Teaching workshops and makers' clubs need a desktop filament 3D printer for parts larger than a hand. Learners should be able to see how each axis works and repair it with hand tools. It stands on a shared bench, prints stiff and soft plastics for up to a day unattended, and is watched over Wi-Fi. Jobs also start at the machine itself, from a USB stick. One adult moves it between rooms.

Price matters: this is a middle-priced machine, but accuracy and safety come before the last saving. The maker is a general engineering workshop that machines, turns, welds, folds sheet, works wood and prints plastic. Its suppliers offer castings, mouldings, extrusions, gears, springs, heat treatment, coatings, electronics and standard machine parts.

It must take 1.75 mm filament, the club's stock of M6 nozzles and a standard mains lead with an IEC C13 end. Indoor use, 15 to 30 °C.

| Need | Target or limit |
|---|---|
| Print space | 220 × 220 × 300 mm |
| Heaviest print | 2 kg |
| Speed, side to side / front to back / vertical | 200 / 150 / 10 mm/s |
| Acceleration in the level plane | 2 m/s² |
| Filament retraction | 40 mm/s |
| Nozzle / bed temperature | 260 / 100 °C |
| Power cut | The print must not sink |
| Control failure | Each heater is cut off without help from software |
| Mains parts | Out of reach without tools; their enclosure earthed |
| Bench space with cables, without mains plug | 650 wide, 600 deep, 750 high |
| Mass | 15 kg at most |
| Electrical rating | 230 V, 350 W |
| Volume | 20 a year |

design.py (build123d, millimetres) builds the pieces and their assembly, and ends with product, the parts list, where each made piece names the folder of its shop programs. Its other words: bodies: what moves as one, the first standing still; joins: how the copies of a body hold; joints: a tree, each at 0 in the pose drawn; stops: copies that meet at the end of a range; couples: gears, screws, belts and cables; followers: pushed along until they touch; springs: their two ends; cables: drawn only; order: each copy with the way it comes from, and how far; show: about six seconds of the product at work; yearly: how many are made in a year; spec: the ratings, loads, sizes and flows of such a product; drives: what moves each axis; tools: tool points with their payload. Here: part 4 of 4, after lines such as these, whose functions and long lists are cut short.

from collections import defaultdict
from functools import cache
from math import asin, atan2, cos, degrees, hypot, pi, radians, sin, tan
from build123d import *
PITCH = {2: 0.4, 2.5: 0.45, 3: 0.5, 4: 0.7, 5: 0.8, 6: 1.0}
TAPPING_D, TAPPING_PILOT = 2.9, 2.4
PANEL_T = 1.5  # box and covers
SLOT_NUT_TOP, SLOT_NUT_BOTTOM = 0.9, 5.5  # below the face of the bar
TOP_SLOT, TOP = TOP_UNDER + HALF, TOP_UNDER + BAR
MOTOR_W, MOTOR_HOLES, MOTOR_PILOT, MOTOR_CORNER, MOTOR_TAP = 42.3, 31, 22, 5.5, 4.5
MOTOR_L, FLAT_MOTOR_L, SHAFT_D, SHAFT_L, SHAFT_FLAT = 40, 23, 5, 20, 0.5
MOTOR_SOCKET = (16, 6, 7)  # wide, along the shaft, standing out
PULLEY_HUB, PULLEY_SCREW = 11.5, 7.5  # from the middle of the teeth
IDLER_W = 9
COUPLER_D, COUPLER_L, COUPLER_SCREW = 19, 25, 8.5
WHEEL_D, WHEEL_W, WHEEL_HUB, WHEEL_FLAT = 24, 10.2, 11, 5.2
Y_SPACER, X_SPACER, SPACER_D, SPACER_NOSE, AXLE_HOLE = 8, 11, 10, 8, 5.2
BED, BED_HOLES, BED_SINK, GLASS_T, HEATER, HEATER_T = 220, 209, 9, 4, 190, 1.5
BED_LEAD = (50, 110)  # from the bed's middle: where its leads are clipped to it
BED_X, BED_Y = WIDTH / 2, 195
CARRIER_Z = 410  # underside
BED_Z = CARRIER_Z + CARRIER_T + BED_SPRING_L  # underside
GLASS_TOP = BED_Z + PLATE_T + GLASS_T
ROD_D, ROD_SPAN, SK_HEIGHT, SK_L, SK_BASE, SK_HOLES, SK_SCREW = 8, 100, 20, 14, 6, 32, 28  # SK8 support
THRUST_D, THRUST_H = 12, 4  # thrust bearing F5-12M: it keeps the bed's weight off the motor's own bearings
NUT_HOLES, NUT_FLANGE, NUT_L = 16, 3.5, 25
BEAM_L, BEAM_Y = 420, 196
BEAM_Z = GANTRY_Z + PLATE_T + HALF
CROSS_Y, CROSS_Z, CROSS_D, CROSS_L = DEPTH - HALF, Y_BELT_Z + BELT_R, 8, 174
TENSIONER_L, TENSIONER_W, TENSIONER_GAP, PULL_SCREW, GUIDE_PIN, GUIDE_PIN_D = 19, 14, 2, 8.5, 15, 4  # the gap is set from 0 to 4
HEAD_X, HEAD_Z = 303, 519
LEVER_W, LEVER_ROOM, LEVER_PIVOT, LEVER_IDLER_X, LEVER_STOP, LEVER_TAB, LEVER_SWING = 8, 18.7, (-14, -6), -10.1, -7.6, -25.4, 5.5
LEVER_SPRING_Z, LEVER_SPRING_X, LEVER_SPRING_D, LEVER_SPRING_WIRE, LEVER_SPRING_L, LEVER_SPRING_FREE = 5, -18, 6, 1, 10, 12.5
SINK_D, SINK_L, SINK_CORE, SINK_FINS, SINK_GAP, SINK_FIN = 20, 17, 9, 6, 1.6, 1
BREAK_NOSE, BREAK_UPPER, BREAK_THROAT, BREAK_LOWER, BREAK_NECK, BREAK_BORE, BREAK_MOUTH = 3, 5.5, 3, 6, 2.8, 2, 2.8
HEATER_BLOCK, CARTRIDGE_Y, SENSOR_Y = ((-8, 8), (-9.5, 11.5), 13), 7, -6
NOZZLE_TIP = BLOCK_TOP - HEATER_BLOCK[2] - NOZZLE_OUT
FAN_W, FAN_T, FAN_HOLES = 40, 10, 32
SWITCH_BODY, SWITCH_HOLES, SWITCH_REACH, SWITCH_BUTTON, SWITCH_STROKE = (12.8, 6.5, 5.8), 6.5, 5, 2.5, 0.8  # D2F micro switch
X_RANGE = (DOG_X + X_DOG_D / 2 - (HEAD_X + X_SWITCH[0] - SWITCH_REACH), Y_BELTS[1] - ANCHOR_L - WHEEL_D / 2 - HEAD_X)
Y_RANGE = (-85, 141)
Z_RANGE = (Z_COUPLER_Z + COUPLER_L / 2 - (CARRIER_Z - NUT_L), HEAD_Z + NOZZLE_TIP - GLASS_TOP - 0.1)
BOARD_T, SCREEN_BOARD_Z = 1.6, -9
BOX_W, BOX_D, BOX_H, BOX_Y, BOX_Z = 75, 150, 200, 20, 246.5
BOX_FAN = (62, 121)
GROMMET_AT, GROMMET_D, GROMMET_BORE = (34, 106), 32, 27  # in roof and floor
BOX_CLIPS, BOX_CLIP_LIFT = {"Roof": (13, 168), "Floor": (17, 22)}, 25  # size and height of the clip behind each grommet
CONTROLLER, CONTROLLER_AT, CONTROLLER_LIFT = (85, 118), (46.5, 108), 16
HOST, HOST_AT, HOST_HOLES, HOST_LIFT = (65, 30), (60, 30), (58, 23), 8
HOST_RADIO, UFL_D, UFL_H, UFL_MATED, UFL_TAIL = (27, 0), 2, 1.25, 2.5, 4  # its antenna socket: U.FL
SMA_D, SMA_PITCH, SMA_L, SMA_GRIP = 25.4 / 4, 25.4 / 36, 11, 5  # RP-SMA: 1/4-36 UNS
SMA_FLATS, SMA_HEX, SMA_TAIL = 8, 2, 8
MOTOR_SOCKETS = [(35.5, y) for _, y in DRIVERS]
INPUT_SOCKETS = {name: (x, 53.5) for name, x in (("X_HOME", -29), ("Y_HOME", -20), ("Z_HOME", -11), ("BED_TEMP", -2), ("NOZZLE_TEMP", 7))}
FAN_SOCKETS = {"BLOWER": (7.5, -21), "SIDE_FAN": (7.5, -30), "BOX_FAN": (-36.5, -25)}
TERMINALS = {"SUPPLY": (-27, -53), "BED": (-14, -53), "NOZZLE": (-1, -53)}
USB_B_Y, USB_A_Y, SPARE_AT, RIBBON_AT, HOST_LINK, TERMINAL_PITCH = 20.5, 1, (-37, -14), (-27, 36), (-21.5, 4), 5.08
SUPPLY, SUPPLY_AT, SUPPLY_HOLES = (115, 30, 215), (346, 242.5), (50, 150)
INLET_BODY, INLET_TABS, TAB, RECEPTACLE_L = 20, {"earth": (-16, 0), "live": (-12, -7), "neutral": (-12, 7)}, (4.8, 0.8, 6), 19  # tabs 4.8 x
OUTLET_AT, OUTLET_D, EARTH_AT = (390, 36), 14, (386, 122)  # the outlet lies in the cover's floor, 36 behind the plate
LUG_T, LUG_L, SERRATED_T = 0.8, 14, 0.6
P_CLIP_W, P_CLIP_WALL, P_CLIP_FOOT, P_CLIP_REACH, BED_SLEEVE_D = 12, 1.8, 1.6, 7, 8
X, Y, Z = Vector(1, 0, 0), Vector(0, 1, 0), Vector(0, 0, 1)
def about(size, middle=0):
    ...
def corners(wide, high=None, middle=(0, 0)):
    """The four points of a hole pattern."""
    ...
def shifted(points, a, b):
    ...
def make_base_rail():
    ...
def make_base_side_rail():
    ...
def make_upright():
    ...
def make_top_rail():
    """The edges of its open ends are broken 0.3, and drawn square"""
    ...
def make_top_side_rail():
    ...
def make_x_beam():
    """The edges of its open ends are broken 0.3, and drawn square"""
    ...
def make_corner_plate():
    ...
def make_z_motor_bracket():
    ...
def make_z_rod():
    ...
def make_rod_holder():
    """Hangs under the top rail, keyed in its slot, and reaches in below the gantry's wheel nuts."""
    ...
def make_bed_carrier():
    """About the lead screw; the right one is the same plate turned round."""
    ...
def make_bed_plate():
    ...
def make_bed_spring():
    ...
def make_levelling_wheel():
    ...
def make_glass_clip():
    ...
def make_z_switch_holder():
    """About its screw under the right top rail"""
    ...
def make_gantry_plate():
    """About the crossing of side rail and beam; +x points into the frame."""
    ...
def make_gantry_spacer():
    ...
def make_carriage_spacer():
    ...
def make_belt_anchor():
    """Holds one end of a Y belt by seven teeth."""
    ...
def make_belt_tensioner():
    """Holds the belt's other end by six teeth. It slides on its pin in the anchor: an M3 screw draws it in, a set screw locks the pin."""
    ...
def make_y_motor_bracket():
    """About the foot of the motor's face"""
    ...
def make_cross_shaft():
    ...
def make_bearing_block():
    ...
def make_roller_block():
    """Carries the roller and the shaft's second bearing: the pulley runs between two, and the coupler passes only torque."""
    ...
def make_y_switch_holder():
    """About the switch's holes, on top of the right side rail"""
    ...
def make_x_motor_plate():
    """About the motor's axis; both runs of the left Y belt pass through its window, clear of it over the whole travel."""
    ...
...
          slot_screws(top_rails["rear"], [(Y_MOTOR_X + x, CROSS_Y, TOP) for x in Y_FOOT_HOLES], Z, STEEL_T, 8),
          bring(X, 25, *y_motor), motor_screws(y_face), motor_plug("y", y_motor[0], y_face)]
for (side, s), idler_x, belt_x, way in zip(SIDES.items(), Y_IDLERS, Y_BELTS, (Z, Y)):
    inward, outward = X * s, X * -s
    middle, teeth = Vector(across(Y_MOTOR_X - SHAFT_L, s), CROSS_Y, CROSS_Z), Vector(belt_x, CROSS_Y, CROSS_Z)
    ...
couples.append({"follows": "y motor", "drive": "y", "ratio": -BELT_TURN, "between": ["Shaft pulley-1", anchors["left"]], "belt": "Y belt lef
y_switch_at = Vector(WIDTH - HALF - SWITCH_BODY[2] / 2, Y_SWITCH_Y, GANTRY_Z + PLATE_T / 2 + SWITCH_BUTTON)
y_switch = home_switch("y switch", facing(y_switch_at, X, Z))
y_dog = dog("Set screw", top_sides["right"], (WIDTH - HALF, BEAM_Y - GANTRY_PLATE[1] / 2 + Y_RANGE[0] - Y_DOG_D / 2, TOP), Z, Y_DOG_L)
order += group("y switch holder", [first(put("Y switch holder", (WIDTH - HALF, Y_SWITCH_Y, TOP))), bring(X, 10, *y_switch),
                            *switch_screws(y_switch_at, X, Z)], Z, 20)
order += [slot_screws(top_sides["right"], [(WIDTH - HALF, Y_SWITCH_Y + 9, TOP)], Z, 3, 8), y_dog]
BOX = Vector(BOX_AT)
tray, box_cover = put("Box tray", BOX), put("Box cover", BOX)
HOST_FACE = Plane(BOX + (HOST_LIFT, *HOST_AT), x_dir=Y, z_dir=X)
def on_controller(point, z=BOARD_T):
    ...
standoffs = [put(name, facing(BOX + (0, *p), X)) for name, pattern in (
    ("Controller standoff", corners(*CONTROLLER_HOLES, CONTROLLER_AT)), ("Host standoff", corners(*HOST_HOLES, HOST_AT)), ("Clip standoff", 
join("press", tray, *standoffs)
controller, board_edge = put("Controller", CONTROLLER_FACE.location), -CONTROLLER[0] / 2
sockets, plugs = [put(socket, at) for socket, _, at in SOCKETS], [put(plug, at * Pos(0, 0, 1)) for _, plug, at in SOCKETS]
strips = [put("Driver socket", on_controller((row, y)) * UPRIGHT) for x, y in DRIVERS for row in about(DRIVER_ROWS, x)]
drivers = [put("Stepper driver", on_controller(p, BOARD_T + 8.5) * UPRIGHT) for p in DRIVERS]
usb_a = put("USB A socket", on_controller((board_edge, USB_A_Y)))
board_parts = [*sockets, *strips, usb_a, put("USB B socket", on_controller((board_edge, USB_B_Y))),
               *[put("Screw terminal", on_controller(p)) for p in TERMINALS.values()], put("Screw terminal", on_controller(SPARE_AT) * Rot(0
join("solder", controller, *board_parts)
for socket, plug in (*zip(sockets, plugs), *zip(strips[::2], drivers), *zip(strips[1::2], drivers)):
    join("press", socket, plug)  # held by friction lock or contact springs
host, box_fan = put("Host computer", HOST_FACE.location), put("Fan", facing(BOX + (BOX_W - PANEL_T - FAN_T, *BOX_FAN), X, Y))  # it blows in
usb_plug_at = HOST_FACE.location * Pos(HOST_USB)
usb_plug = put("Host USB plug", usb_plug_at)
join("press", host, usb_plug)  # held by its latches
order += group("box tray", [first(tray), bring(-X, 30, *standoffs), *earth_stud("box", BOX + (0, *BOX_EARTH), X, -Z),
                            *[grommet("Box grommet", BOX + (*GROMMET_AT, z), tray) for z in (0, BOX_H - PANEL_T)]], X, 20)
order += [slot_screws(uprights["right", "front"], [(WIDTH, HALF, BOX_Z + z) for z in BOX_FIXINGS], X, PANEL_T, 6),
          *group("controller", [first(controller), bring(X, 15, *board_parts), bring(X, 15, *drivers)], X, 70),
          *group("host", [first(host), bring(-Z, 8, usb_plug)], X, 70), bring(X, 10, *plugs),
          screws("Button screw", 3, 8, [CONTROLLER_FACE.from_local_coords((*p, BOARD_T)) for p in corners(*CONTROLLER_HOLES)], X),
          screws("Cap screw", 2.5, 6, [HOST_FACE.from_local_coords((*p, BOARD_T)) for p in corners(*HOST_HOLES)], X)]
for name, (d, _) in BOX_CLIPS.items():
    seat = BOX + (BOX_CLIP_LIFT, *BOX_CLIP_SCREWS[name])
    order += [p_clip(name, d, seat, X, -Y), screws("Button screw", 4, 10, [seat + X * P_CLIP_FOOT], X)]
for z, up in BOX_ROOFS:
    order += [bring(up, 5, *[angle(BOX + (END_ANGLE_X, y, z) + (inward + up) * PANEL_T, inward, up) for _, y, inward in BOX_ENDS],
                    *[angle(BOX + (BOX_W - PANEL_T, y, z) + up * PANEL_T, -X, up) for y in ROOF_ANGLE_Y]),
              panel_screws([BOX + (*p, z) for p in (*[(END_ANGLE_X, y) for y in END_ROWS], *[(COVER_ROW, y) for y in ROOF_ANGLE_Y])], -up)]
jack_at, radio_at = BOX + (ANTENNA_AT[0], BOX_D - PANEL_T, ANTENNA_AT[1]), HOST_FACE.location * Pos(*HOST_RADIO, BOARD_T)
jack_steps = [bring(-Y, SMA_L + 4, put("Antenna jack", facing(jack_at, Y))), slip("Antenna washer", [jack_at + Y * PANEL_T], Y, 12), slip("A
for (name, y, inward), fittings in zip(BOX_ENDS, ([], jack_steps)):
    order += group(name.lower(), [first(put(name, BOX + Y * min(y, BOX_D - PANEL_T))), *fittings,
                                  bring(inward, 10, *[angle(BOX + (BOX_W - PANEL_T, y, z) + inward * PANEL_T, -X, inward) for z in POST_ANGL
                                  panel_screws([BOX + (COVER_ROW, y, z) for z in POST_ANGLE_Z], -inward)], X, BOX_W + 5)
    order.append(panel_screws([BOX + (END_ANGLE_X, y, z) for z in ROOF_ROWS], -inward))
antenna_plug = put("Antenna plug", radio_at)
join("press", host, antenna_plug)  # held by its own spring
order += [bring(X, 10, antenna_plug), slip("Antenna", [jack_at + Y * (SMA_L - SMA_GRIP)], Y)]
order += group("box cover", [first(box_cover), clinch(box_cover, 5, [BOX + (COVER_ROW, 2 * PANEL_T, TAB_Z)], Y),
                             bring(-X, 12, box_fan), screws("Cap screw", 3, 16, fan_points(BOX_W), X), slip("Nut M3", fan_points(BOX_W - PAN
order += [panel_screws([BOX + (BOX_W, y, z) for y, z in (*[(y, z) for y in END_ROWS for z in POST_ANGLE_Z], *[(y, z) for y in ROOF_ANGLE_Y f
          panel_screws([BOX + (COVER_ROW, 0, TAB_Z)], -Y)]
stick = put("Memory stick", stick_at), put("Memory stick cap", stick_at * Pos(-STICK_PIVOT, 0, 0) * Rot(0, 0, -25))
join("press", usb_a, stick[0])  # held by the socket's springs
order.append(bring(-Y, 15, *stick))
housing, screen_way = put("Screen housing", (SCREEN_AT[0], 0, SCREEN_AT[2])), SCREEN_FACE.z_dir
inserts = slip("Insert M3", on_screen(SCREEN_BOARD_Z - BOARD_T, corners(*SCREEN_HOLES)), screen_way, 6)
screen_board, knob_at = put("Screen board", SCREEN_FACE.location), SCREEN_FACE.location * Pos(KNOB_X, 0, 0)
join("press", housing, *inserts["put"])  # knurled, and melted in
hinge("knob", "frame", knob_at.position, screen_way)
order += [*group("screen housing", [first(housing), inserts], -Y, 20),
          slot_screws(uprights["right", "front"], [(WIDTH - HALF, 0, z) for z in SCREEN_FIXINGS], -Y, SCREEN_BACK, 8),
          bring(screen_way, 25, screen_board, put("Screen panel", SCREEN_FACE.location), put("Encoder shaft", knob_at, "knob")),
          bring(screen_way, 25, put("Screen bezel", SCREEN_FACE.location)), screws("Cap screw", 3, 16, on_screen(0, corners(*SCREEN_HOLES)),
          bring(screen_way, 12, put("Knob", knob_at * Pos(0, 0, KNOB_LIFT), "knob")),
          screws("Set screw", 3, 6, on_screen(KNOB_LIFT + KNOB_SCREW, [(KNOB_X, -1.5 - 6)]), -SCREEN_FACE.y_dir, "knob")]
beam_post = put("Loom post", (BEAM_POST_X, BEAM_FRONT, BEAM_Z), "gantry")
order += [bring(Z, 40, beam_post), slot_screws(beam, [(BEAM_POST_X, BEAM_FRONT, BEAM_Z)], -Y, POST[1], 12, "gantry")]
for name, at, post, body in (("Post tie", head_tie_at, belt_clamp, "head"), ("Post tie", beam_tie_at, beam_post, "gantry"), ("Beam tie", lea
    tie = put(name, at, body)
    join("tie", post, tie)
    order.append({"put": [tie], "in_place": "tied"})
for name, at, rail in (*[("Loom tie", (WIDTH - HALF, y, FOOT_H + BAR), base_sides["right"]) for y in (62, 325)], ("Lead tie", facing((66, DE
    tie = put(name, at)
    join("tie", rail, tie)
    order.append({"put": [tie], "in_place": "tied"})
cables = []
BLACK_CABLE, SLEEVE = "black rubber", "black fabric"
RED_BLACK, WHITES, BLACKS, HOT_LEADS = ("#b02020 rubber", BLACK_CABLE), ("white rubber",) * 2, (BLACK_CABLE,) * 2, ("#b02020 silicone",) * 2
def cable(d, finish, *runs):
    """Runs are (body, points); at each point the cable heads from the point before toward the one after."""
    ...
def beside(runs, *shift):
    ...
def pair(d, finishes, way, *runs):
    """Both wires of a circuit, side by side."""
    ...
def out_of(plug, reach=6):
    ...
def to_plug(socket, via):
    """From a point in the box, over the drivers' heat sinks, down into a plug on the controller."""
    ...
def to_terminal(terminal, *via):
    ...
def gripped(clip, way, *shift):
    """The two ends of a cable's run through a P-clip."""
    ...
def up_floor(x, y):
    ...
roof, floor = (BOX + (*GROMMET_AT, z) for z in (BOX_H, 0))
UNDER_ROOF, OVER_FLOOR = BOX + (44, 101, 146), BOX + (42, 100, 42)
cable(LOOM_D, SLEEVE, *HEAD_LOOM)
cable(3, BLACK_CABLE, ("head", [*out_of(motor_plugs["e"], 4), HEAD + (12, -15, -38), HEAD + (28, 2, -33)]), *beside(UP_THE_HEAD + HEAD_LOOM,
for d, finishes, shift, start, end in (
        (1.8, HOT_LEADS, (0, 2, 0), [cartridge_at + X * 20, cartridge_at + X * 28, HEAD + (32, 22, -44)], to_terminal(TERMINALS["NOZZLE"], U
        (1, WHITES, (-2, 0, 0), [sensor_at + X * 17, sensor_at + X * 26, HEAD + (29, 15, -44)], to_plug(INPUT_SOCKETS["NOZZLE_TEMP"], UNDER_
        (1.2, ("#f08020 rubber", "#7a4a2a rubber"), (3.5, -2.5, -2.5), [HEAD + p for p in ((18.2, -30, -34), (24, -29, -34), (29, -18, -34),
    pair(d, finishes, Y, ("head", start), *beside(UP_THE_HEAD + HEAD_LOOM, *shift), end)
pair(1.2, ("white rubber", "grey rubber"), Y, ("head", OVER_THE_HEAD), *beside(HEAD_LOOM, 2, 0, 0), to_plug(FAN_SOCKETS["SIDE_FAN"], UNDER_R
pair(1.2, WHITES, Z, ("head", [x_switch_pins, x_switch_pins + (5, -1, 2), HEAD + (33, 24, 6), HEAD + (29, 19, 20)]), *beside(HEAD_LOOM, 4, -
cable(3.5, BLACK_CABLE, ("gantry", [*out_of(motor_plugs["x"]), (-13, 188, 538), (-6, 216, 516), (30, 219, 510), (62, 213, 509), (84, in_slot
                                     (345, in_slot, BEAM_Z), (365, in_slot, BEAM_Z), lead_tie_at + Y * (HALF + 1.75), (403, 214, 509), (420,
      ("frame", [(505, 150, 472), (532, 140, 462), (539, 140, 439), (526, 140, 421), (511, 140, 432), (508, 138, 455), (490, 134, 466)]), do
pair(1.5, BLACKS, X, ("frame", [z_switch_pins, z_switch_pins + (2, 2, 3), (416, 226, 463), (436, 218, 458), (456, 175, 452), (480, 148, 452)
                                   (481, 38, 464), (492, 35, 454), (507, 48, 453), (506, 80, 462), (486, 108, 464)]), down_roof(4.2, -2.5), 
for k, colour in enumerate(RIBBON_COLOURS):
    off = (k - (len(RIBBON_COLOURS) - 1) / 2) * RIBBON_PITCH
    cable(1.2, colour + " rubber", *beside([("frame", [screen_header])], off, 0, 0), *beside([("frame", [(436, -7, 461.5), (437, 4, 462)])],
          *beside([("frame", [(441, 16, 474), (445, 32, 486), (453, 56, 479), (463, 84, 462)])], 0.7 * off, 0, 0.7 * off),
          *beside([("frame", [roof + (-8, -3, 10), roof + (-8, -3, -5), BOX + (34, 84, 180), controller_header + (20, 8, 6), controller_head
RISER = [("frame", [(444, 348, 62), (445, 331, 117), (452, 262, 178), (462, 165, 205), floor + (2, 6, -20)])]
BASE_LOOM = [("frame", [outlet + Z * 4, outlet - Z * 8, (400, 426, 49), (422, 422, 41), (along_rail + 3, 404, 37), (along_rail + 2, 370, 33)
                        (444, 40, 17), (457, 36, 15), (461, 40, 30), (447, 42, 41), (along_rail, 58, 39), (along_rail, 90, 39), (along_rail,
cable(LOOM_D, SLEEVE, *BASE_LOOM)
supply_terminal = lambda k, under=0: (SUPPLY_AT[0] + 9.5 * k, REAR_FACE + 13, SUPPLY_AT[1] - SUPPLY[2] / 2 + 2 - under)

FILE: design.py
for k, finish, dy in ((4, "#b02020 rubber", 1.6), (1, BLACK_CABLE, -1.6)):
    cable(3, finish, ("frame", [supply_terminal(k), supply_terminal(k, 8), outlet + (-4, dy - 8, 26)]), *beside(BASE_LOOM, 0, dy, 0), to_terminal(shifted([TERMINALS["SUPPLY"]], -1.6 * dy, 0)[0], OVER_FLOOR))
cable(3, BLACK_CABLE, ("frame", [*out_of(motor_plugs["y"]), (218, 440, 505), (190, 414, TOP_SLOT), (170, 407, TOP_SLOT), (90, 407, TOP_SLOT), (66, 413, 470), (57, 413, 420), (55, 413, 80), (58, 412.3, 42),
                                 (72, 412.3, 34), (100, 412, 32), (400, 412, 32), (430, 416, 34), (444, 385, 40)]), *beside(RISER, 6, 0, 0), up_floor(2.5, 6.3), to_plug(MOTOR_SOCKETS[1], OVER_FLOOR))
y_switch_pins = y_switch_at + (SWITCH_BODY[2] / 2, 4, 5)
pair(1.5, BLACKS, Y, ("frame", [y_switch_pins, y_switch_pins + (3, 4, 0), (433, 385, 498), (432, 396, 470), (427, 400, 440), (427, 400, 420), (427, 400, 130), (427, 400, 110), (434, 394, 75), (443, 368, 52)]),
      *beside(RISER, 4, 4, 2), up_floor(-3.8, 5.6), to_plug(INPUT_SOCKETS["Y_HOME"], OVER_FLOOR))
UNDER_RAIL = [("frame", [(412, 340, 4), (436, 352, 9), (447, 358, 32)])]
cable(3.5, BLACK_CABLE, ("frame", [*out_of(motor_plugs["left"]), (44, 258, 4), (46, 290, 2), (79, 319, 2), (142, 336, 2), (156, 373, 2), (193, 381, 2), (271, 332, 2), (336, 284, 2), (380, 300, 2)]),
      *beside(UNDER_RAIL + RISER, 0, 5, 1), up_floor(-0.8, 5.8), to_plug(MOTOR_SOCKETS[2], OVER_FLOOR))
cable(3.5, BLACK_CABLE, ("frame", [*out_of(motor_plugs["right"]), (386, 258, 4), (394, 300, 2)]), *beside(UNDER_RAIL + RISER, 4, -4, -1), up_floor(1.2, -6.2), to_plug(MOTOR_SOCKETS[3], OVER_FLOOR))

# The bed's leads are clipped under its plate, and hang in a sleeve in a loop behind it, long enough for Z.
bed_pad = Vector(BED_X + BED_LEAD[0], BED_Y + HEATER / 2, BED_Z - 5)
BED_LOOP = [("bed", [*gripped("Bed lead", Y, 0, 0), (264, 324, 425), (261, 334, 412), (255, 333, 388), (249, 322, 343)]),
            ("frame", [(297, 345, 238), (354, 350, 98), (375, 348, 28), (392, 335, 16), (404, 312, 56), (428, 262, 133), (450, 165, 208), floor + (-6, 6, -20)]), up_floor(-4.5, 0)]
cable(BED_SLEEVE_D, SLEEVE, *BED_LOOP)
pair(3, BLACKS, X, ("bed", [bed_pad]), *BED_LOOP, to_terminal(TERMINALS["BED"], OVER_FLOOR))
pair(1.2, BLACKS, X, *beside([("bed", [bed_pad]), *BED_LOOP], 0, 0, 2.2), to_plug(INPUT_SOCKETS["BED_TEMP"], OVER_FLOOR))

# In the box and under the mains cover
fan_lead = BOX + (BOX_W - PANEL_T - FAN_T / 2, BOX_FAN[0] - 10, BOX_FAN[1] + FAN_W / 2)
pair(1.2, RED_BLACK, Y, ("frame", [fan_lead, fan_lead + (-4, -2, 6)]), to_plug(FAN_SOCKETS["BOX_FAN"], fan_lead + (-14, -14, -4)))
host_header, host_link = HOST_FACE.from_local_coords((-10, 11.5, BOARD_T + 8)), on_controller(HOST_LINK, BOARD_T + 9).position
cable(3, "grey rubber", ("frame", [host_header, host_header + X * 10, host_header + (28, -6, 18), host_link + X * 10, host_link]))
usb_lead = (usb_plug_at * Pos(0, -5, 10)).position
cable(3, BLACK_CABLE, ("frame", [usb_lead, usb_lead + X * 8, usb_lead + (26, -8, 22), host_link + (20, 2, -16), host_link + (9, 0, 3), host_link + Z * 3]))
pigtail, jack_tail = (radio_at * Pos(UFL_TAIL, 0, 1.6)).position, jack_at - Y * SMA_TAIL
cable(1.13, "grey rubber", ("frame", [pigtail, pigtail + Y * 4, pigtail + (3, 10, 9), pigtail + (8, 14, 28), jack_tail + (-8, -21, -3), jack_tail - Y * 7, jack_tail]))
live, neutral, earth = (tab_roots[core] - Y * RECEPTACLE_L for core in ("live", "neutral", "earth"))
# The three wires that leave the mains cover lie in loops inside it, so that it can be wired, and opened, while it is held off the plate
LIVE_LOOP = [(-3, -6, 0), (-13, -10, -5), (-29, -9, -14), (-44, -3, -15), (-51, 5, -6), (-48, 7, 6), (-41, 1, 18)]
NEUTRAL_LOOP = [(-3, -6, -1), (-11, -6, -7), (-17, 1, -18), (-27, 8, -27), (-38, 11, -23), (-39, 10, -11), (-32, 2, 2)]
EARTH_LOOP = [(-9, -1, 2), (-24, -3, 6), (-54, -4, 8), (-66, -9, 8), (-67, -20, 6), (-56, -24, 4), (-28, -30, 0), (-17, -41, -2)]
for finish, start, loop, k in (("#7a4a2a rubber", live, LIVE_LOOP, -4), ("#2060d0 rubber", neutral, NEUTRAL_LOOP, -3)):
    cable(2.5, finish, ("frame", [start, *[start + step for step in loop], supply_terminal(k, 7), supply_terminal(k)]))

# Earth runs from the inlet to cover, plate, supply, frame and box; no terminal takes more than two wires.
on_cover, on_plate, on_frame, on_box = (earth_barrels[name] for name in ("cover", "plate", "frame", "box"))
for points in ([earth, earth + (3, -6, 0), earth + (11, -8, 2), earth + (16, 2, 6), on_cover + (-9, -12, 0), on_cover + (-6, -2, 0), on_cover],
               [on_cover, *[on_cover + step for step in EARTH_LOOP], on_plate + (-8, 1.5, -1.5), on_plate],
               [on_plate, on_plate + (-10, 3, 2), (342, 399, 126), supply_terminal(-2, 6), supply_terminal(-2)],
               [supply_terminal(-2), supply_terminal(-2, 8), (350, 406, 128), (376, 414, 110), outlet + (-2.8, 0, 8), outlet + (-2.8, 0, -8), (398, 432, 40), on_frame + (-10, 16, 2), on_frame + Y * 7, on_frame],
               [on_frame, on_frame + (2, 8, 2), on_frame + (10, 8, 14), (444, 400, 46), *beside(RISER, 0, -6, -3)[0][1], *up_floor(-2, -5.6)[1], on_box + (22, -12, 4), on_box + (11, -3, -5), on_box + (3, 0, -7), on_box]):
    cable(2.5, "#80b030 rubber", ("frame", points))


if __name__ == "__main__":
    assembly = Compound(children=[
        *[at * make_base_rail() for at in places["Base rail"]],  # Base rail
        *[at * make_base_side_rail() for at in places["Base side rail"]],  # Base side rail
        *[at * make_upright() for at in places["Upright"]],  # Upright
        *[at * make_top_rail() for at in places["Top rail"]],  # Top rail
        *[at * make_top_side_rail() for at in places["Top side rail"]],  # Top side rail
        *[at * make_x_beam() for at in places["X beam"]],  # X beam
        *[at * make_corner_plate() for at in places["Corner plate"]],  # Corner plate
        *[at * make_z_motor_bracket() for at in places["Z motor bracket"]],  # Z motor bracket
        *[at * make_z_rod() for at in places["Z rod"]],  # Z rod
        *[at * make_rod_holder() for at in places["Rod holder"]],  # Rod holder
        *[at * make_bed_carrier() for at in places["Bed carrier"]],  # Bed carrier
        *[at * make_bed_plate() for at in places["Bed plate"]],  # Bed plate
        *[at * make_bed_spring() for at in places["Bed spring"]],  # Bed spring
        *[at * make_levelling_wheel() for at in places["Levelling wheel"]],  # Levelling wheel
        *[at * make_glass_clip() for at in places["Glass clip"]],  # Glass clip
        *[at * make_z_switch_holder() for at in places["Z switch holder"]],  # Z switch holder

        *[at * make_gantry_plate() for at in places["Gantry plate"]],  # Gantry plate
        *[at * make_gantry_spacer() for at in places["Gantry spacer"]],  # Gantry spacer
        *[at * make_carriage_spacer() for at in places["Carriage spacer"]],  # Carriage spacer
        *[at * make_belt_anchor() for at in places["Belt anchor"]],  # Belt anchor
        *[at * make_belt_tensioner() for at in places["Belt tensioner"]],  # Belt tensioner
        *[at * make_y_motor_bracket() for at in places["Y motor bracket"]],  # Y motor bracket
        *[at * make_cross_shaft() for at in places["Cross shaft"]],  # Cross shaft
        *[at * make_bearing_block() for at in places["Bearing block"]],  # Bearing block
        *[at * make_roller_block() for at in places["Roller block"]],  # Roller block
        *[at * make_y_switch_holder() for at in places["Y switch holder"]],  # Y switch holder
        *[at * make_x_motor_plate() for at in places["X motor plate"]],  # X motor plate
        *[at * make_x_idler_plate() for at in places["X idler plate"]],  # X idler plate
        *[at * make_loom_post() for at in places["Loom post"]],  # Loom post
        *[at * make_x_carriage() for at in places["X carriage"]],  # X carriage
        *[at * make_belt_clamp() for at in places["Belt clamp"]],  # Belt clamp
        *[at * make_extruder_front() for at in places["Extruder front"]],  # Extruder front
        *[at * make_extruder_body() for at in places["Extruder body"]],  # Extruder body
        *[at * make_idler_lever() for at in places["Idler lever"]],  # Idler lever
        *[at * make_lever_spring() for at in places["Lever spring"]],  # Lever spring
        *[at * make_motor_pinion() for at in places["Motor pinion"]],  # Motor pinion
        *[at * make_drive_gear() for at in places["Drive gear"]],  # Drive gear
        *[at * make_drive_shaft() for at in places["Drive shaft"]],  # Drive shaft
        *[at * make_heat_sink() for at in places["Heat sink"]],  # Heat sink
        *[at * make_heat_break() for at in places["Heat break"]],  # Heat break
        *[at * make_heater_block() for at in places["Heater block"]],  # Heater block
        *[at * make_head_shroud() for at in places["Head shroud"]],  # Head shroud
        *[at * make_blower_cover() for at in places["Blower cover"]],  # Blower cover
        *[at * make_fan_duct() for at in places["Fan duct"]],  # Fan duct
        *[at * make_screen_bezel() for at in places["Screen bezel"]],  # Screen bezel
        *[at * make_screen_housing() for at in places["Screen housing"]],  # Screen housing
        *[at * make_knob() for at in places["Knob"]],  # Knob
        *[at * make_box_tray() for at in places["Box tray"]],  # Box tray
        *[at * make_box_front() for at in places["Box front"]],  # Box front
        *[at * make_box_rear() for at in places["Box rear"]],  # Box rear
        *[at * make_box_cover() for at in places["Box cover"]],  # Box cover
        *[at * make_controller() for at in places["Controller"]],  # Controller
        *[at * make_box_angle() for at in places["Box angle"]],  # Box angle
        *[at * make_supply_plate() for at in places["Supply plate"]],  # Supply plate
        *[at * make_mains_cover() for at in places["Mains cover"]],  # Mains cover
        *[at * make_corner_bracket() for at in places["Corner bracket"]],  # Corner bracket
        *[at * make_slot_nut() for at in places["Slot nut M5"]],  # Slot nut M5
        *[at * make_foot() for at in places["Foot"]],  # Foot
        *[at * make_stepper(MOTOR_L) for at in places["Stepper"]],  # Stepper
        *[at * make_rotor(MOTOR_L) for at in places["Stepper rotor"]],  # Stepper rotor
        *[at * make_stepper_screw() for at in places["Stepper tie screw"]],  # Stepper tie screw
        *[at * make_stepper(MOTOR_L) for at in places["Y motor"]],  # Y motor
        *[at * make_rotor(MOTOR_L, SHAFT_L) for at in places["Y motor rotor"]],  # Y motor rotor
        *[at * make_stepper_screw() for at in places["Y motor tie screw"]],  # Y motor tie screw
        *[at * make_stepper(FLAT_MOTOR_L) for at in places["Extruder motor"]],  # Extruder motor
        *[at * make_rotor(FLAT_MOTOR_L) for at in places["Extruder motor rotor"]],  # Extruder motor rotor
        *[at * make_stepper_screw() for at in places["Extruder motor tie screw"]],  # Extruder motor tie screw
        *[at * make_plug(MOTOR_SOCKET[0] - 2, MOTOR_SOCKET[1] - 2) for at in places["Motor plug"]],  # Motor plug
        *[at * make_coupler() for at in places["Coupler"]],  # Coupler
        *[at * make_ring(5.2, THRUST_D, THRUST_H - 1) for at in places["Thrust bearing seat"]],  # Thrust bearing seat
        *[at * make_ring(SHAFT_D, THRUST_D - 0.2, 1) for at in places["Thrust bearing washer"]],  # Thrust bearing washer
        *[at * make_rod_support() for at in places["Rod support"]],  # Rod support
        *[at * make_ball_bushing() for at in places["Ball bushing"]],  # Ball bushing
        *[at * make_lead_screw() for at in places["Lead screw"]],  # Lead screw
        *[at * make_lead_nut() for at in places["Lead nut"]],  # Lead nut
        *[at * make_switch() for at in places["Home switch"]],  # Home switch
        *[at * make_switch_button() for at in places["Home switch button"]],  # Home switch button
        *[at * make_bed_heater() for at in places["Bed heater"]],  # Bed heater
        *[at * make_glass() for at in places["Glass"]],  # Glass
        *[at * make_countersunk_screw(4, 45) for at in places["Bed screw"]],  # Bed screw
        *[at * make_thumb_screw() for at in places["Thumb screw"]],  # Thumb screw
        *[at * make_v_wheel() for at in places["V wheel"]],  # V wheel
        *[at * make_wheel_hub(WHEEL_HUB) for at in places["V wheel hub"]],  # V wheel hub
        *[at * make_eccentric_spacer(Y_SPACER) for at in places["Gantry eccentric"]],  # Gantry eccentric
        *[at * make_eccentric_spacer(X_SPACER) for at in places["Carriage eccentric"]],  # Carriage eccentric
        *[at * make_pulley(SHAFT_D) for at in places["Motor pulley"]],  # Motor pulley
        *[at * make_pulley(CROSS_D) for at in places["Shaft pulley"]],  # Shaft pulley
        *[at * make_idler_wheel() for at in places["Idler"]],  # Idler
        *[at * make_cap_screw(5, 40) for at in places["Idler post"]],  # Idler post
        *[at * make_wheel_hub(IDLER_W) for at in places["Idler hub"]],  # Idler hub
        *[at * make_x_belt() for at in places["X belt"]],  # X belt
        *[at * make_y_belt(1) for at in places["Y belt left"]],  # Y belt left
        *[at * make_y_belt(-1) for at in places["Y belt right"]],  # Y belt right
        *[at * make_ring(10.65, 16, 5) for at in places["Shaft bearing outer ring"]],  # Shaft bearing outer ring
        *[at * make_ring(8, 10.6, 5) for at in places["Shaft bearing inner ring"]],  # Shaft bearing inner ring
        *[at * make_ring(4.35, 7, 3) for at in places["Drive bearing outer ring"]],  # Drive bearing outer ring
        *[at * make_ring(3, 4.3, 3) for at in places["Drive bearing inner ring"]],  # Drive bearing inner ring
        *[at * make_ring(5.25, 10, 4) for at in places["Pinch bearing outer ring"]],  # Pinch bearing outer ring
        *[at * make_ring(3, 5.2, 4) for at in places["Pinch bearing inner ring"]],  # Pinch bearing inner ring
        *[at * make_dowel(3, LEVER_W) for at in places["Idler pin"]],  # Idler pin
        *[at * make_dowel(3, 24) for at in places["Dowel"]],  # Dowel
        *[at * make_dowel(GUIDE_PIN_D, 30, 0.4) for at in places["Tensioner pin"]],  # Tensioner pin
        *[at * make_filament_guide() for at in places["Filament guide"]],  # Filament guide
        *[at * make_nozzle() for at in places["Nozzle"]],  # Nozzle
        *[at * make_dowel(6, 20) for at in places["Heater cartridge"]],  # Heater cartridge
        *[at * make_dowel(3, 15) for at in places["Thermistor"]],  # Thermistor
        *[at * make_sock() for at in places["Sock"]],  # Sock
        *[at * make_fan() for at in places["Fan"]],  # Fan
        *[at * make_blower() for at in places["Blower"]],  # Blower
        *[at * make_power_supply() for at in places["Power supply"]],  # Power supply
        *[at * make_mains_inlet() for at in places["Mains inlet"]],  # Mains inlet
        *[at * make_receptacle() for at in places["Receptacle"]],  # Receptacle
        *[at * make_earth_lug(4) for at in places["Earth lug"]],  # Earth lug
        *[at * make_earth_lug(5) for at in places["Frame lug"]],  # Frame lug
        *[at * make_ring(5.3, 10, SERRATED_T) for at in places["Serrated washer M5"]],  # Serrated washer M5
        *[at * make_grommet(OUTLET_D, 10.5) for at in places["Supply grommet"]],  # Supply grommet
        *[at * make_grommet(GROMMET_D, GROMMET_BORE) for at in places["Box grommet"]],  # Box grommet
        *[at * make_socket(10.4, 3.8) for at in places["Motor socket"]],  # Motor socket
        *[at * make_socket(5.4, 3.8) for at in places["Signal socket"]],  # Signal socket
        *[at * make_socket(15.4, 3.8) for at in places["Host socket"]],  # Host socket
        *[at * make_socket(18.3, 6.8) for at in places["Ribbon socket"]],  # Ribbon socket
        *[at * make_driver_socket() for at in places["Driver socket"]],  # Driver socket
        *[at * make_usb_a_socket() for at in places["USB A socket"]],  # USB A socket
        *[at * make_usb_b_socket() for at in places["USB B socket"]],  # USB B socket
        *[at * make_terminal() for at in places["Screw terminal"]],  # Screw terminal
        *[at * make_stepper_driver() for at in places["Stepper driver"]],  # Stepper driver
        *[at * make_plug(10.4, 3.8) for at in places["Driver plug"]],  # Driver plug
        *[at * make_plug(5.4, 3.8) for at in places["Signal plug"]],  # Signal plug
        *[at * make_plug(15.4, 3.8) for at in places["Host plug"]],  # Host plug
        *[at * make_plug(18.3, 6.8) for at in places["Ribbon plug"]],  # Ribbon plug
        *[at * make_host_board() for at in places["Host computer"]],  # Host computer
        *[at * make_usb_plug() for at in places["Host USB plug"]],  # Host USB plug
        *[at * make_antenna_plug() for at in places["Antenna plug"]],  # Antenna plug
        *[at * make_antenna_jack() for at in places["Antenna jack"]],  # Antenna jack
        *[at * make_ring(6.5, 10, SERRATED_T) for at in places["Antenna washer"]],  # Antenna washer
        *[at * make_antenna_nut() for at in places["Antenna nut"]],  # Antenna nut
        *[at * make_antenna() for at in places["Antenna"]],  # Antenna
        *[at * make_memory_stick() for at in places["Memory stick"]],  # Memory stick
        *[at * make_stick_swivel() for at in places["Memory stick cap"]],  # Memory stick cap
        *[at * make_screen_board() for at in places["Screen board"]],  # Screen board
        *[at * make_screen_panel() for at in places["Screen panel"]],  # Screen panel
        *[at * make_encoder_shaft() for at in places["Encoder shaft"]],  # Encoder shaft
        *[at * make_cable_tie(11) for at in places["Loom tie"]],  # Loom tie
        *[at * make_post_tie() for at in places["Post tie"]],  # Post tie
        *[at * make_beam_tie() for at in places["Beam tie"]],  # Beam tie
        *[at * make_cable_tie(4.5) for at in places["Lead tie"]],  # Lead tie
        *[at * make_p_clip(BED_SLEEVE_D) for at in places["Bed lead clip"]],  # Bed lead clip
        *[at * make_p_clip(BOX_CLIPS["Roof"][0]) for at in places["Roof clip"]],  # Roof clip
        *[at * make_p_clip(BOX_CLIPS["Floor"][0]) for at in places["Floor clip"]],  # Floor clip
        *[at * make_ring(4, 7.1, BOX_CLIP_LIFT) for at in places["Clip standoff"]],  # Clip standoff
        *[at * make_ring(3, 4.2, CONTROLLER_LIFT) for at in places["Controller standoff"]],  # Controller standoff
        *[at * make_ring(2.5, 4.2, HOST_LIFT) for at in places["Host standoff"]],  # Host standoff
        *[at * make_insert() for at in places["Insert M3"]],  # Insert M3
        *[at * make_clinch_nut(3) for at in places["Clinch nut M3"]],  # Clinch nut M3
        *[at * make_clinch_nut(5) for at in places["Clinch nut M5"]],  # Clinch nut M5
        *[at * make_nut(2) for at in places["Nut M2"]],  # Nut M2
        *[at * make_nut(3) for at in places["Nut M3"]],  # Nut M3
        *[at * make_nut(5) for at in places["Nut M5"]],  # Nut M5
        *[at * make_nut(4, 1.8) for at in places["Locknut M4"]],  # Locknut M4
        *[at * make_nut(5, 1.5) for at in places["Locknut M5"]],  # Locknut M5
        *[at * make_ring(5.3, 10, 1) for at in places["Washer M5"]],  # Washer M5
        *[at * make_ring(5.3, 15, 1.2) for at in places["Large washer M5"]],  # Large washer M5
        *[at * make_tapping_screw(TAPPING_D, 9.5) for at in places["Tapping screw 2.9x9.5"]],  # Tapping screw 2.9x9.5
        *[at * make_tapping_screw(TAPPING_D, 16) for at in places["Tapping screw 2.9x16"]],  # Tapping screw 2.9x16
        *[at * make_button_screw(3, 8) for at in places["Button screw M3x8"]],  # Button screw M3x8
        *[at * make_button_screw(3, 10) for at in places["Button screw M3x10"]],  # Button screw M3x10
        *[at * make_button_screw(3, 30) for at in places["Button screw M3x30"]],  # Button screw M3x30
        *[at * make_button_screw(3, 35) for at in places["Button screw M3x35"]],  # Button screw M3x35
        *[at * make_button_screw(4, 5) for at in places["Button screw M4x5"]],  # Button screw M4x5
        *[at * make_button_screw(4, 10) for at in places["Button screw M4x10"]],  # Button screw M4x10
        *[at * make_button_screw(5, 6) for at in places["Button screw M5x6"]],  # Button screw M5x6
        *[at * make_button_screw(5, 8) for at in places["Button screw M5x8"]],  # Button screw M5x8
        *[at * make_button_screw(5, 10) for at in places["Button screw M5x10"]],  # Button screw M5x10
        *[at * make_button_screw(5, 12) for at in places["Button screw M5x12"]],  # Button screw M5x12
        *[at * make_button_screw(5, 16) for at in places["Button screw M5x16"]],  # Button screw M5x16
        *[at * make_button_screw(5, 20) for at in places["Button screw M5x20"]],  # Button screw M5x20
        *[at * make_button_screw(5, 30) for at in places["Button screw M5x30"]],  # Button screw M5x30
        *[at * make_cap_screw(2, 6) for at in places["Cap screw M2x6"]],  # Cap screw M2x6
        *[at * make_cap_screw(2, 8) for at in places["Cap screw M2x8"]],  # Cap screw M2x8
        *[at * make_cap_screw(2, 12) for at in places["Cap screw M2x12"]],  # Cap screw M2x12
        *[at * make_cap_screw(2.5, 6) for at in places["Cap screw M2.5x6"]],  # Cap screw M2.5x6
        *[at * make_cap_screw(3, 6) for at in places["Cap screw M3x6"]],  # Cap screw M3x6
        *[at * make_cap_screw(3, 16) for at in places["Cap screw M3x16"]],  # Cap screw M3x16
        *[at * make_cap_screw(3, 25) for at in places["Cap screw M3x25"]],  # Cap screw M3x25
        *[at * make_cap_screw(3, 50) for at in places["Cap screw M3x50"]],  # Cap screw M3x50
        *[at * make_cap_screw(4, 12) for at in places["Cap screw M4x12"]],  # Cap screw M4x12
        *[at * make_countersunk_screw(3, 8) for at in places["Countersunk screw M3x8"]],  # Countersunk screw M3x8
        *[at * make_countersunk_screw(4, 12) for at in places["Countersunk screw M4x12"]],  # Countersunk screw M4x12
        *[at * make_set_screw(3, 3) for at in places["Set screw M3x3"]],  # Set screw M3x3
        *[at * make_set_screw(3, 4) for at in places["Set screw M3x4"]],  # Set screw M3x4
        *[at * make_set_screw(3, 5) for at in places["Set screw M3x5"]],  # Set screw M3x5
        *[at * make_set_screw(3, 6) for at in places["Set screw M3x6"]],  # Set screw M3x6
        *[at * make_set_screw(4, 5) for at in places["Set screw M4x5"]],  # Set screw M4x5
        *[at * make_set_screw(4, 6) for at in places["Set screw M4x6"]],  # Set screw M4x6
        *[at * make_set_screw(5, 12) for at in places["Set screw M5x12"]],  # Set screw M5x12
    ])


def made(folder, material, finish, threads=None):
    return {"folder": folder, "material": material, "finish": finish, **({"threads": threads} if threads else {})}


def bought(name, finish, **more):
    return {"bought": name, "finish": finish, **more}


def thread(d, start, end, male=False):
    return {"male": male, "d": d, "pitch": SMA_PITCH if d == SMA_D else PITCH[d], "from": start, "to": end}


def hub_threads(d, bore, outside, z):
    return [thread(d, tuple(way * bore / 2 + Z * z), tuple(way * outside / 2 + Z * z)) for way in (X, Y)]


PROFILE, PLATE, BAR_STOCK, SHEET = "aluminium 6063-T6", "aluminium 5052-H32", "aluminium 6061-T6", "steel DC01"
SHAFTING, GEAR_STEEL = "hardened shaft steel", "case-hardening steel 16MnCr5"
BLACK_ANODISED, BLACK_PAINT, BLACK_PLASTIC, DARK_METAL = "#1c1d22 anodised aluminium", "#1c1d22 paint", "#1e1f23 plastic", "#26262a paint"
PURPLE, YELLOW = "#6a62c0 plastic", "#ecdc4e plastic"

STEPPER = "NEMA 17 stepper motor 42 x 40, 0.42 N m, 1.5 A"
Y_STEPPER = "NEMA 17 stepper motor 42 x 40 with two shafts, 0.42 N m, 1.5 A"
FLAT_STEPPER = "NEMA 17 stepper motor 42 x 23 with D shaft 5 x 20, 0.13 N m, 1 A"
LEAD_SCREW = "lead screw Tr8x2 with anti-backlash nut"
THRUST_BEARING = "thrust ball bearing F5-12M, 5 x 12 x 4"
SWITCH = "D2F micro switch, home switch, 1 A"
V_WHEEL = "V wheel 24 with two 625ZZ ball bearings"
IDLER = "GT2 idler 18 with ball bearings, bore 5"
Y_BELT = "GT2 toothed belt, 2 mm pitch, 6 wide, glass cord, 822 long"
SCREEN_UNIT = "3.5 inch touch display with rotary encoder, 5 V"
MOTOR_THREADS = [thread(3, (x, y, 0), (x, y, -MOTOR_TAP)) for x, y in corners(MOTOR_HOLES)]
SCREW_STANDARDS = {"Button screw": "ISO7380", "Cap screw": "ISO4762", "Countersunk screw": "ISO10642", "Set screw": "ISO4026"}
NOZZLE_AT = tuple(filament + Z * NOZZLE_TIP)

product = {
    "name": "Desktop FDM 3D printer 220 x 220 x 300",
    "yearly": 20,
    "pieces": {
        "Base rail": made("base_rail", PROFILE, BLACK_ANODISED),
        "Base side rail": made("base_side_rail", PROFILE, BLACK_ANODISED),
        "Upright": made("upright", PROFILE, BLACK_ANODISED),
        "Top rail": made("top_rail", PROFILE, BLACK_ANODISED),
        "Top side rail": made("top_side_rail", PROFILE, BLACK_ANODISED),
        "X beam": made("x_beam", PROFILE, BLACK_ANODISED),
        "Corner plate": made("corner_plate", PLATE, BLACK_ANODISED),
        "Z motor bracket": made("z_motor_bracket", SHEET, BLACK_PAINT),
        "Z rod": made("z_rod", SHAFTING, "steel"),
        "Rod holder": made("rod_holder", BAR_STOCK, BLACK_ANODISED),
        "Bed carrier": made("bed_carrier", SHEET, "#3a3a3c paint"),
        "Bed plate": made("bed_plate", PLATE, "aluminium"),
        "Bed spring": made("bed_spring", "spring steel", "#d09a3a paint"),
        "Levelling wheel": made("levelling_wheel", BAR_STOCK, "#c81e32 anodised aluminium"),
        "Glass clip": made("glass_clip", BAR_STOCK, BLACK_ANODISED),
        "Z switch holder": made("z_switch_holder", "ABS", BLACK_PLASTIC),
        "Gantry plate": made("gantry_plate", PLATE, BLACK_ANODISED),
        "Gantry spacer": made("gantry_spacer", BAR_STOCK, "aluminium"),
        "Carriage spacer": made("carriage_spacer", BAR_STOCK, "aluminium"),
        "Belt anchor": made("belt_anchor", BAR_STOCK, "aluminium"),
        "Belt tensioner": made("belt_tensioner", BAR_STOCK, "aluminium"),
        "Y motor bracket": made("y_motor_bracket", SHEET, BLACK_PAINT),
        "Cross shaft": made("cross_shaft", SHAFTING, "steel"),
        "Bearing block": made("bearing_block", BAR_STOCK, "aluminium"),
        "Roller block": made("roller_block", BAR_STOCK, "aluminium"),
        "Y switch holder": made("y_switch_holder", "ABS", BLACK_PLASTIC),
        "X motor plate": made("x_motor_plate", SHEET, BLACK_PAINT),
        "X idler plate": made("x_idler_plate", SHEET, BLACK_PAINT),
        "Loom post": made("loom_post", "ABS", BLACK_PLASTIC),
        "X carriage": made("x_carriage", SHEET, BLACK_PAINT),
        "Belt clamp": made("belt_clamp", "ABS", BLACK_PLASTIC),
        "Extruder front": made("extruder_front", BAR_STOCK, BLACK_ANODISED),
        "Extruder body": made("extruder_body", BAR_STOCK, BLACK_ANODISED),
        "Idler lever": made("idler_lever", BAR_STOCK, BLACK_ANODISED),
        "Lever spring": made("lever_spring", "spring steel", "steel"),
        "Motor pinion": made("motor_pinion", GEAR_STEEL, "steel"),
        "Drive gear": made("drive_gear", GEAR_STEEL, "steel"),
        "Drive shaft": made("drive_shaft", GEAR_STEEL, "steel"),
        "Heat sink": made("heat_sink", BAR_STOCK, "aluminium", [thread(6, (0, 0, -SINK_L), (0, 0, BREAK_UPPER + 1 - SINK_L))]),
        "Heat break": made("heat_break", "stainless steel 303", "stainless steel", [thread(6, (0, 0, 0), (0, 0, BREAK_UPPER), male=True), thread(6, (0, 0, -BREAK_THROAT), (0, 0, -BREAK_THROAT - BREAK_LOWER), male=True)]),
        "Heater block": made("heater_block", BAR_STOCK, "aluminium", [thread(6, (0, 0, 0), (0, 0, -HEATER_BLOCK[2]))]),
        "Head shroud": made("head_shroud", "ABS", PURPLE),
        "Blower cover": made("blower_cover", "ABS", PURPLE),
        "Fan duct": made("fan_duct", "ABS", BLACK_PLASTIC),
        "Screen bezel": made("screen_bezel", "PETG", YELLOW),
        "Screen housing": made("screen_housing", "PETG", YELLOW),
        "Knob": made("knob", BAR_STOCK, BLACK_ANODISED),
        "Box tray": made("box_tray", SHEET, BLACK_PAINT),
        "Box front": made("box_front", SHEET, BLACK_PAINT),
        "Box rear": made("box_rear", SHEET, BLACK_PAINT),
        "Box cover": made("box_cover", SHEET, BLACK_PAINT),
        "Controller": made("controller", "FR4", BLACK_PLASTIC),
        "Box angle": made("box_angle", "mild steel S235", "zinc steel"),
        "Supply plate": made("supply_plate", SHEET, BLACK_PAINT),
        "Mains cover": made("mains_cover", SHEET, BLACK_PAINT),
        "Corner bracket": bought("corner bracket 20 x 20, slot 6, die-cast", "aluminium"),
        "Slot nut M5": bought("T-nut M5 with spring ball, slot 6", "zinc steel", threads=[thread(5, (0, 0, -SLOT_NUT_TOP), (0, 0, -SLOT_NUT_BOTTOM))]),
        "Foot": bought("rubber foot 18 x 12 for M5", "black rubber"),
        "Stepper": bought(STEPPER, DARK_METAL, grams=225, threads=MOTOR_THREADS),
        "Stepper rotor": bought(STEPPER, "steel", grams=55),
        "Stepper tie screw": bought(STEPPER, "zinc steel"),
        "Y motor": bought(Y_STEPPER, DARK_METAL, grams=225, threads=MOTOR_THREADS),
        "Y motor rotor": bought(Y_STEPPER, "steel", grams=60),
        "Y motor tie screw": bought(Y_STEPPER, "zinc steel"),
        "Extruder motor": bought(FLAT_STEPPER, DARK_METAL, grams=110, threads=MOTOR_THREADS),
        "Extruder motor rotor": bought(FLAT_STEPPER, "steel", grams=24),
        "Extruder motor tie screw": bought(FLAT_STEPPER, "zinc steel"),
        "Motor plug": bought("JST PH plug, 6 ways, 2 A", "white plastic"),
        "Coupler": bought("shaft coupler 5 to 8, 19 x 25", "aluminium", threads=hub_threads(4, SHAFT_D, COUPLER_D, -COUPLER_SCREW) + hub_threads(4, CROSS_D, COUPLER_D, COUPLER_SCREW)),
        "Thrust bearing seat": bought(THRUST_BEARING, "steel"),
        "Thrust bearing washer": bought(THRUST_BEARING, "steel"),
        "Rod support": bought("SK8 shaft support", "aluminium", threads=[thread(4, (-0.75, 0, SK_SCREW), (-9, 0, SK_SCREW))]),
        "Ball bushing": bought("LMH8LUU flanged linear ball bushing", "steel", grams=45),
        "Lead screw": bought(LEAD_SCREW, "stainless steel"),
        "Lead nut": bought(LEAD_SCREW, "brass", threads=[thread(3, (0, y, 0), (0, y, -NUT_FLANGE)) for y in about(NUT_HOLES)]),
        "Home switch": bought(SWITCH, BLACK_PLASTIC),
        "Home switch button": bought(SWITCH, "#c02020 plastic"),
        "Bed heater": bought("silicone heater mat 24 V 200 W with 100 k thermistor and 130 C thermal fuse", "#b8452a rubber", material="silicone"),
        "Glass": bought("coated print glass 220 x 240 x 4, edges ground", "#3c403e paint", material="glass", grams=528),
        "Bed screw": bought("countersunk socket screw M4x45, fully threaded", "blackened steel", threads=[thread(4, (0, 0, -2.5), (0, 0, -45), male=True)]),
        "Thumb screw": bought("knurled thumb screw M3x8", "blackened steel", threads=[thread(3, (0, 0, 0), (0, 0, -8), male=True)]),
        "V wheel": bought(V_WHEEL, BLACK_PLASTIC, material="acetal (POM)", grams=10),
        "V wheel hub": bought(V_WHEEL, "steel"),
        "Gantry eccentric": bought("eccentric spacer M5 x 8", "stainless steel"),
        "Carriage eccentric": bought("eccentric spacer M5 x 11", "stainless steel"),
        "Motor pulley": bought("GT2 pulley, 20 teeth, bore 5", "aluminium", threads=hub_threads(3, SHAFT_D, 16, PULLEY_SCREW)),
        "Shaft pulley": bought("GT2 pulley, 20 teeth, bore 8", "aluminium", threads=hub_threads(3, CROSS_D, 16, PULLEY_SCREW)),
        "Idler": bought(IDLER, "aluminium"),
        "Idler post": bought("socket cap screw M5x40, fully threaded", "blackened steel", threads=[thread(5, (0, 0, 0), (0, 0, -40), male=True)]),
        "Idler hub": bought(IDLER, "steel"),
        "X belt": bought("GT2 toothed belt, 2 mm pitch, 6 wide, glass cord, 800 long", "black rubber", material="rubber"),
        "Y belt left": bought(Y_BELT, "black rubber", material="rubber"),
        "Y belt right": bought(Y_BELT, "black rubber", material="rubber"),
        "Shaft bearing outer ring": {"bought": "BEARING 688"},
        "Shaft bearing inner ring": {"bought": "BEARING 688"},
        "Drive bearing outer ring": {"bought": "BEARING 683"},
        "Drive bearing inner ring": {"bought": "BEARING 683"},
        "Pinch bearing outer ring": {"bought": "BEARING 623"},
        "Pinch bearing inner ring": {"bought": "BEARING 623"},
        "Idler pin": {"bought": "ISO2338 3x8"},
        "Dowel": {"bought": "ISO2338 3x24"},
        "Tensioner pin": {"bought": "ISO2338 4x30"},
        "Filament guide": bought("PTFE tube 4 x 2, countersunk at one end", "white plastic", material="PTFE"),
        "Nozzle": bought("nozzle M6, 0.4 mm, for 1.75 filament", "brass", threads=[thread(6, (0, 0, 0), (0, 0, HEATER_BLOCK[2] - BREAK_LOWER), male=True)]),
        "Heater cartridge": bought("cartridge heater 6 x 20, 24 V 40 W", "stainless steel"),
        "Thermistor": bought("cartridge thermistor 3 x 15, 100 k", "brass"),
        "Sock": bought("high-temperature silicone sock for the heater block, 300 C", "black rubber", material="silicone"),
        "Fan": bought("axial fan 40 x 10, 24 V 1.5 W", BLACK_PLASTIC, grams=14),
        "Blower": bought("blower fan 40 x 10, 24 V 2 W", BLACK_PLASTIC, grams=14),
        "Power supply": bought("enclosed power supply 230 V to 24 V 350 W", "aluminium", grams=760, threads=[thread(4, (x, 0, z), (x, 5, z)) for x, z in corners(*SUPPLY_HOLES)]),
        "Mains inlet": bought("IEC C14 mains inlet with 4 A fuse and two-pole rocker switch, 250 V", BLACK_PLASTIC, grams=30),
        "Receptacle": bought("fully insulated push-on receptacle 4.8 x 0.8, 10 A", "#c02020 plastic"),
        "Earth lug": bought("ring terminal M4, earth", "brass"),
        "Frame lug": bought("ring terminal M5, earth", "brass"),
        "Serrated washer M5": bought("serrated lock washer M5, DIN 6798", "zinc steel"),
        "Supply grommet": bought("rubber grommet 14", "black rubber", material="rubber"),
        "Box grommet": bought("rubber grommet 32", "black rubber", material="rubber"),
        "Motor socket": bought("JST XH socket, 4 ways, 3 A", "white plastic"),
        "Signal socket": bought("JST XH socket, 2 ways, 3 A", "white plastic"),
        "Host socket": bought("JST XH socket, 6 ways, 3 A", "white plastic"),
        "Ribbon socket": bought("box header, 2 x 5 ways", BLACK_PLASTIC),
        "Driver socket": bought("socket strip 2.54, 8 ways", BLACK_PLASTIC),
        "USB A socket": bought("USB A socket, lying", "steel", grams=3),
        "USB B socket": bought("USB B socket, lying", "steel", grams=4),
        "Screw terminal": bought("screw terminal 5.08, 2 ways, 17.5 A", "green plastic"),
        "Stepper driver": bought("A4988 stepper driver module 35 V 2 A with heat sink", "aluminium", grams=5),
        "Driver plug": bought("JST XH plug, 4 ways, 3 A", "white plastic"),
        "Signal plug": bought("JST XH plug, 2 ways, 3 A", "white plastic"),
        "Host plug": bought("JST XH plug, 6 ways, 3 A", "white plastic"),
        "Ribbon plug": bought("ribbon plug, 2 x 5 ways", "grey plastic"),
        "Host computer": bought("single-board computer 65 x 30 with Wi-Fi on a U.FL socket, 5 V 3 W", "green plastic", grams=12),
        "Host USB plug": bought("angled micro-USB OTG plug", BLACK_PLASTIC),
        "Antenna plug": bought("U.FL plug, 50 ohm", "brass"),
        "Antenna jack": bought("RP-SMA bulkhead jack on a coaxial pigtail 1.13 x 100, 50 ohm", "brass", threads=[thread(SMA_D, (0, 0, 0), (0, 0, SMA_L), male=True)]),
        "Antenna washer": bought("toothed lock washer for SMA", "brass"),
        "Antenna nut": bought("SMA panel nut 1/4-36", "brass", threads=[thread(SMA_D, (0, 0, 0), (0, 0, SMA_HEX))]),
        "Antenna": bought("Wi-Fi stub antenna 2.4 GHz, 2 dBi, RP-SMA", BLACK_PLASTIC, grams=5, threads=[thread(SMA_D, (0, 0, 0), (0, 0, SMA_GRIP))]),
        "Memory stick": bought("USB memory stick", "#d0203c plastic"),
        "Memory stick cap": bought("USB memory stick", "steel"),
        "Screen board": bought(SCREEN_UNIT, BLACK_PLASTIC, grams=35),
        "Screen panel": bought(SCREEN_UNIT, "#484c55 plastic", grams=40),
        "Encoder shaft": bought(SCREEN_UNIT, "aluminium"),
        "Loom tie": bought("cable tie 3.6 x 200", "white plastic", material="PA6", flexible=True),
        "Post tie": bought("cable tie 2.5 x 100", BLACK_PLASTIC, material="PA6", flexible=True),
        "Beam tie": bought("cable tie 2.5 x 100", BLACK_PLASTIC, material="PA6", flexible=True),
        "Lead tie": bought("cable tie 3.6 x 200", "white plastic", material="PA6", flexible=True),
        "Bed lead clip": bought("P-clip 8 for M4, steel with silicone cushion", "zinc steel", grams=4),
        "Roof clip": bought("P-clip 13 for M4, steel with rubber cushion", "zinc steel", grams=6),
        "Floor clip": bought("P-clip 17 for M4, steel with rubber cushion", "zinc steel", grams=7),
        "Clip standoff": {"bought": "STANDOFF M4x25"},
        "Controller standoff": {"bought": "STANDOFF M3x16"},
        "Host standoff": {"bought": "STANDOFF M2.5x8"},
        "Insert M3": {"bought": "INSERT M3x4"},
        "Clinch nut M3": {"bought": "CLINCH M3"},
        "Clinch nut M5": {"bought": "CLINCH M5"},
        "Nut M2": {"bought": "ISO4032 M2"},
        "Nut M3": {"bought": "ISO4032 M3"},
        "Nut M5": {"bought": "ISO4032 M5", "finish": "blackened steel"},
        "Locknut M4": {"bought": "ISO10511 M4"},
        "Locknut M5": {"bought": "ISO7040 M5"},
        "Washer M5": {"bought": "ISO7089 M5", "finish": "blackened steel"},
        "Large washer M5": bought("large washer M5, ISO 7093", "blackened steel"),
        "Tapping screw 2.9x9.5": {"bought": "TAPPING 2.9x9.5"},
        "Tapping screw 2.9x16": {"bought": "TAPPING 2.9x16", "finish": "blackened steel"},
        **{name: bought(name.replace(kind, standard), "blackened steel") for name in places for kind, standard in SCREW_STANDARDS.items() if name.startswith(kind)},
    },
    # What is set by hand is drawn as set, without a joint: levelling wheels (3 up or down), eccentrics, belt tension, Z trip screw and glass clips
    "bodies": bodies,
    # Screws that clamp metal to metal on gantry, head and bed carriers go in with medium thread lock; none goes near ABS.
    "joins": joins,
    "joints": [
        {"name": "y", "type": "slide", "on": "frame", "moves": "gantry", "at": (BED_X, BEAM_Y, TOP_SLOT), "axis": (0, 1, 0), "range": Y_RANGE},
        {"name": "x", "type": "slide", "on": "gantry", "moves": "head", "at": (HEAD_X, BEAM_Y, BEAM_Z), "axis": (1, 0, 0), "range": X_RANGE},
        {"name": "z", "type": "slide", "on": "frame", "moves": "bed", "at": (BED_X, BED_Y, CARRIER_Z), "axis": (0, 0, 1), "range": Z_RANGE},
        *sorted(joints, key=lambda joint: joint["on"] == "lever"),
    ],
    "stops": [
        {"joint": "x", "at": X_RANGE[0], "between": [x_switch[0], x_dog["put"][0]]},
        {"joint": "x", "at": X_RANGE[1], "between": ["V wheel-9", anchors["right"]]},
        {"joint": "y", "at": Y_RANGE[0], "between": [gantry_plates["right"], y_dog["put"][0]]},
        {"joint": "y", "at": Y_RANGE[1], "between": [gantry_plates["right"], y_switch[0]]},
        {"joint": "z", "at": Z_RANGE[0], "between": [lead_nuts["left"], couplers["left"]]},
        {"joint": "z", "at": Z_RANGE[1], "between": [trip_screw["put"][0], z_switch[0]]},
        {"joint": "lever", "at": 0, "between": [lever, extruder_body]},
        {"joint": "lever", "at": LEVER_SWING, "between": [lever, "Head shroud-1"]},
    ],
    "couples": couples,
    "followers": [{"joint": name, "between": [switch[1], trips], "toward": -1}
                  for name, switch, trips in (("x switch", x_switch, x_dog["put"][0]), ("y switch", y_switch, gantry_plates["right"]), ("z switch", z_switch, trip_screw["put"][0]))],
    "springs": [{"copy": lever_spring, "from": ["lever", tuple(lever_spring_at)], "to": ["head", tuple(lever_spring_at + X * LEVER_SPRING_L)]}],
    # Peak is the motor's holding torque through pulley, screw (30% efficient) or gears (90%); rated is 0.6 of it.
    "drives": [
        {"joint": "x", "by": x_motor[:2], "rated": 39, "peak": 65, "speed": 200},
        {"joint": "y", "by": y_motor[:2], "rated": 39, "peak": 65, "speed": 150},
        {"joint": "z", "by": z_motors["left"][:2], "rated": 230, "peak": 390, "speed": 10},
        {"joint": "z", "by": z_motors["right"][:2], "rated": 230, "peak": 390, "speed": 10},
        {"joint": "extruder", "by": e_motor[:2], "rated": 0.21, "peak": 0.35, "speed": 620},
    ],
    "tools": [{"on": nozzle, "at": NOZZLE_AT, "payload_kg": 0}, {"on": glass, "at": (BED_X, BED_Y, GLASS_TOP), "payload_kg": 2}],

    # Mains: 230 V from the inlet (4 A fuse, two-pole switch) to the supply, 3 x 1 mm2, with earth on studs of its own at cover, plate, frame and box. The switch cuts all drives and heaters; there is no stop button.
    # 24 V, 14.6 A: from the supply through the base loom, 2 x 2.5 mm2, to the controller's first terminal; there 12 A is fused for the bed and 7 A for all else.
    # 5 V, 3 A: from the controller's converter to the host (host link) and to the screen with its knob (ribbon). 3.3 V, 0.8 A: from its regulator to the processor, drivers and inputs.
    # The host link has two leads: 5 V and the serial line go to the host's header, the memory stick's data pair to its USB port. A coaxial pigtail joins its radio to the antenna's jack.
    # Drivers 1 to 5, 2 A each, four cores of 0.22 mm2: X motor (beam lead), Y motor (rear lead), left and right Z motor (floor leads), extruder motor (head loom).
    # Switched 24 V: bed, 8.3 A (second terminal, bed loop, 2 x 1.5 mm2); cartridge, 1.7 A (third terminal, head loom, 2 x 0.5 mm2); side fan and blower (head loom). The box fan always runs.
    # The bed has a thermal fuse; the cartridge has only the firmware's watch on its thermistor.
    # Inputs, two cores each: hot-end thermistor and X switch (head loom), Z switch (over the roof), Y switch (rear upright), bed thermistor (bed loop).
    "cables": cables,
    "order": order,
    "show": [
        {"move": {"z": Z_RANGE[1] - 0.2, "x": -10, "y": -50, "knob": 90}, "seconds": 0.8},
        {"move": {"x": -170, "extruder": -90}, "seconds": 0.9},
        {"move": {"y": 110, "extruder": -180}, "seconds": 1.1},
        {"move": {"x": -10, "extruder": -270}, "seconds": 0.9},
        {"move": {"y": -50, "extruder": -360}, "seconds": 1.1},
        {"move": {"z": -290, "x": 0, "y": 0}, "seconds": 1.8},
    ],
    "spec": {"grams": 12800, "volts": 230, "watts": 350, "hot": {cartridge: 260, bed_heater: 100}},
}
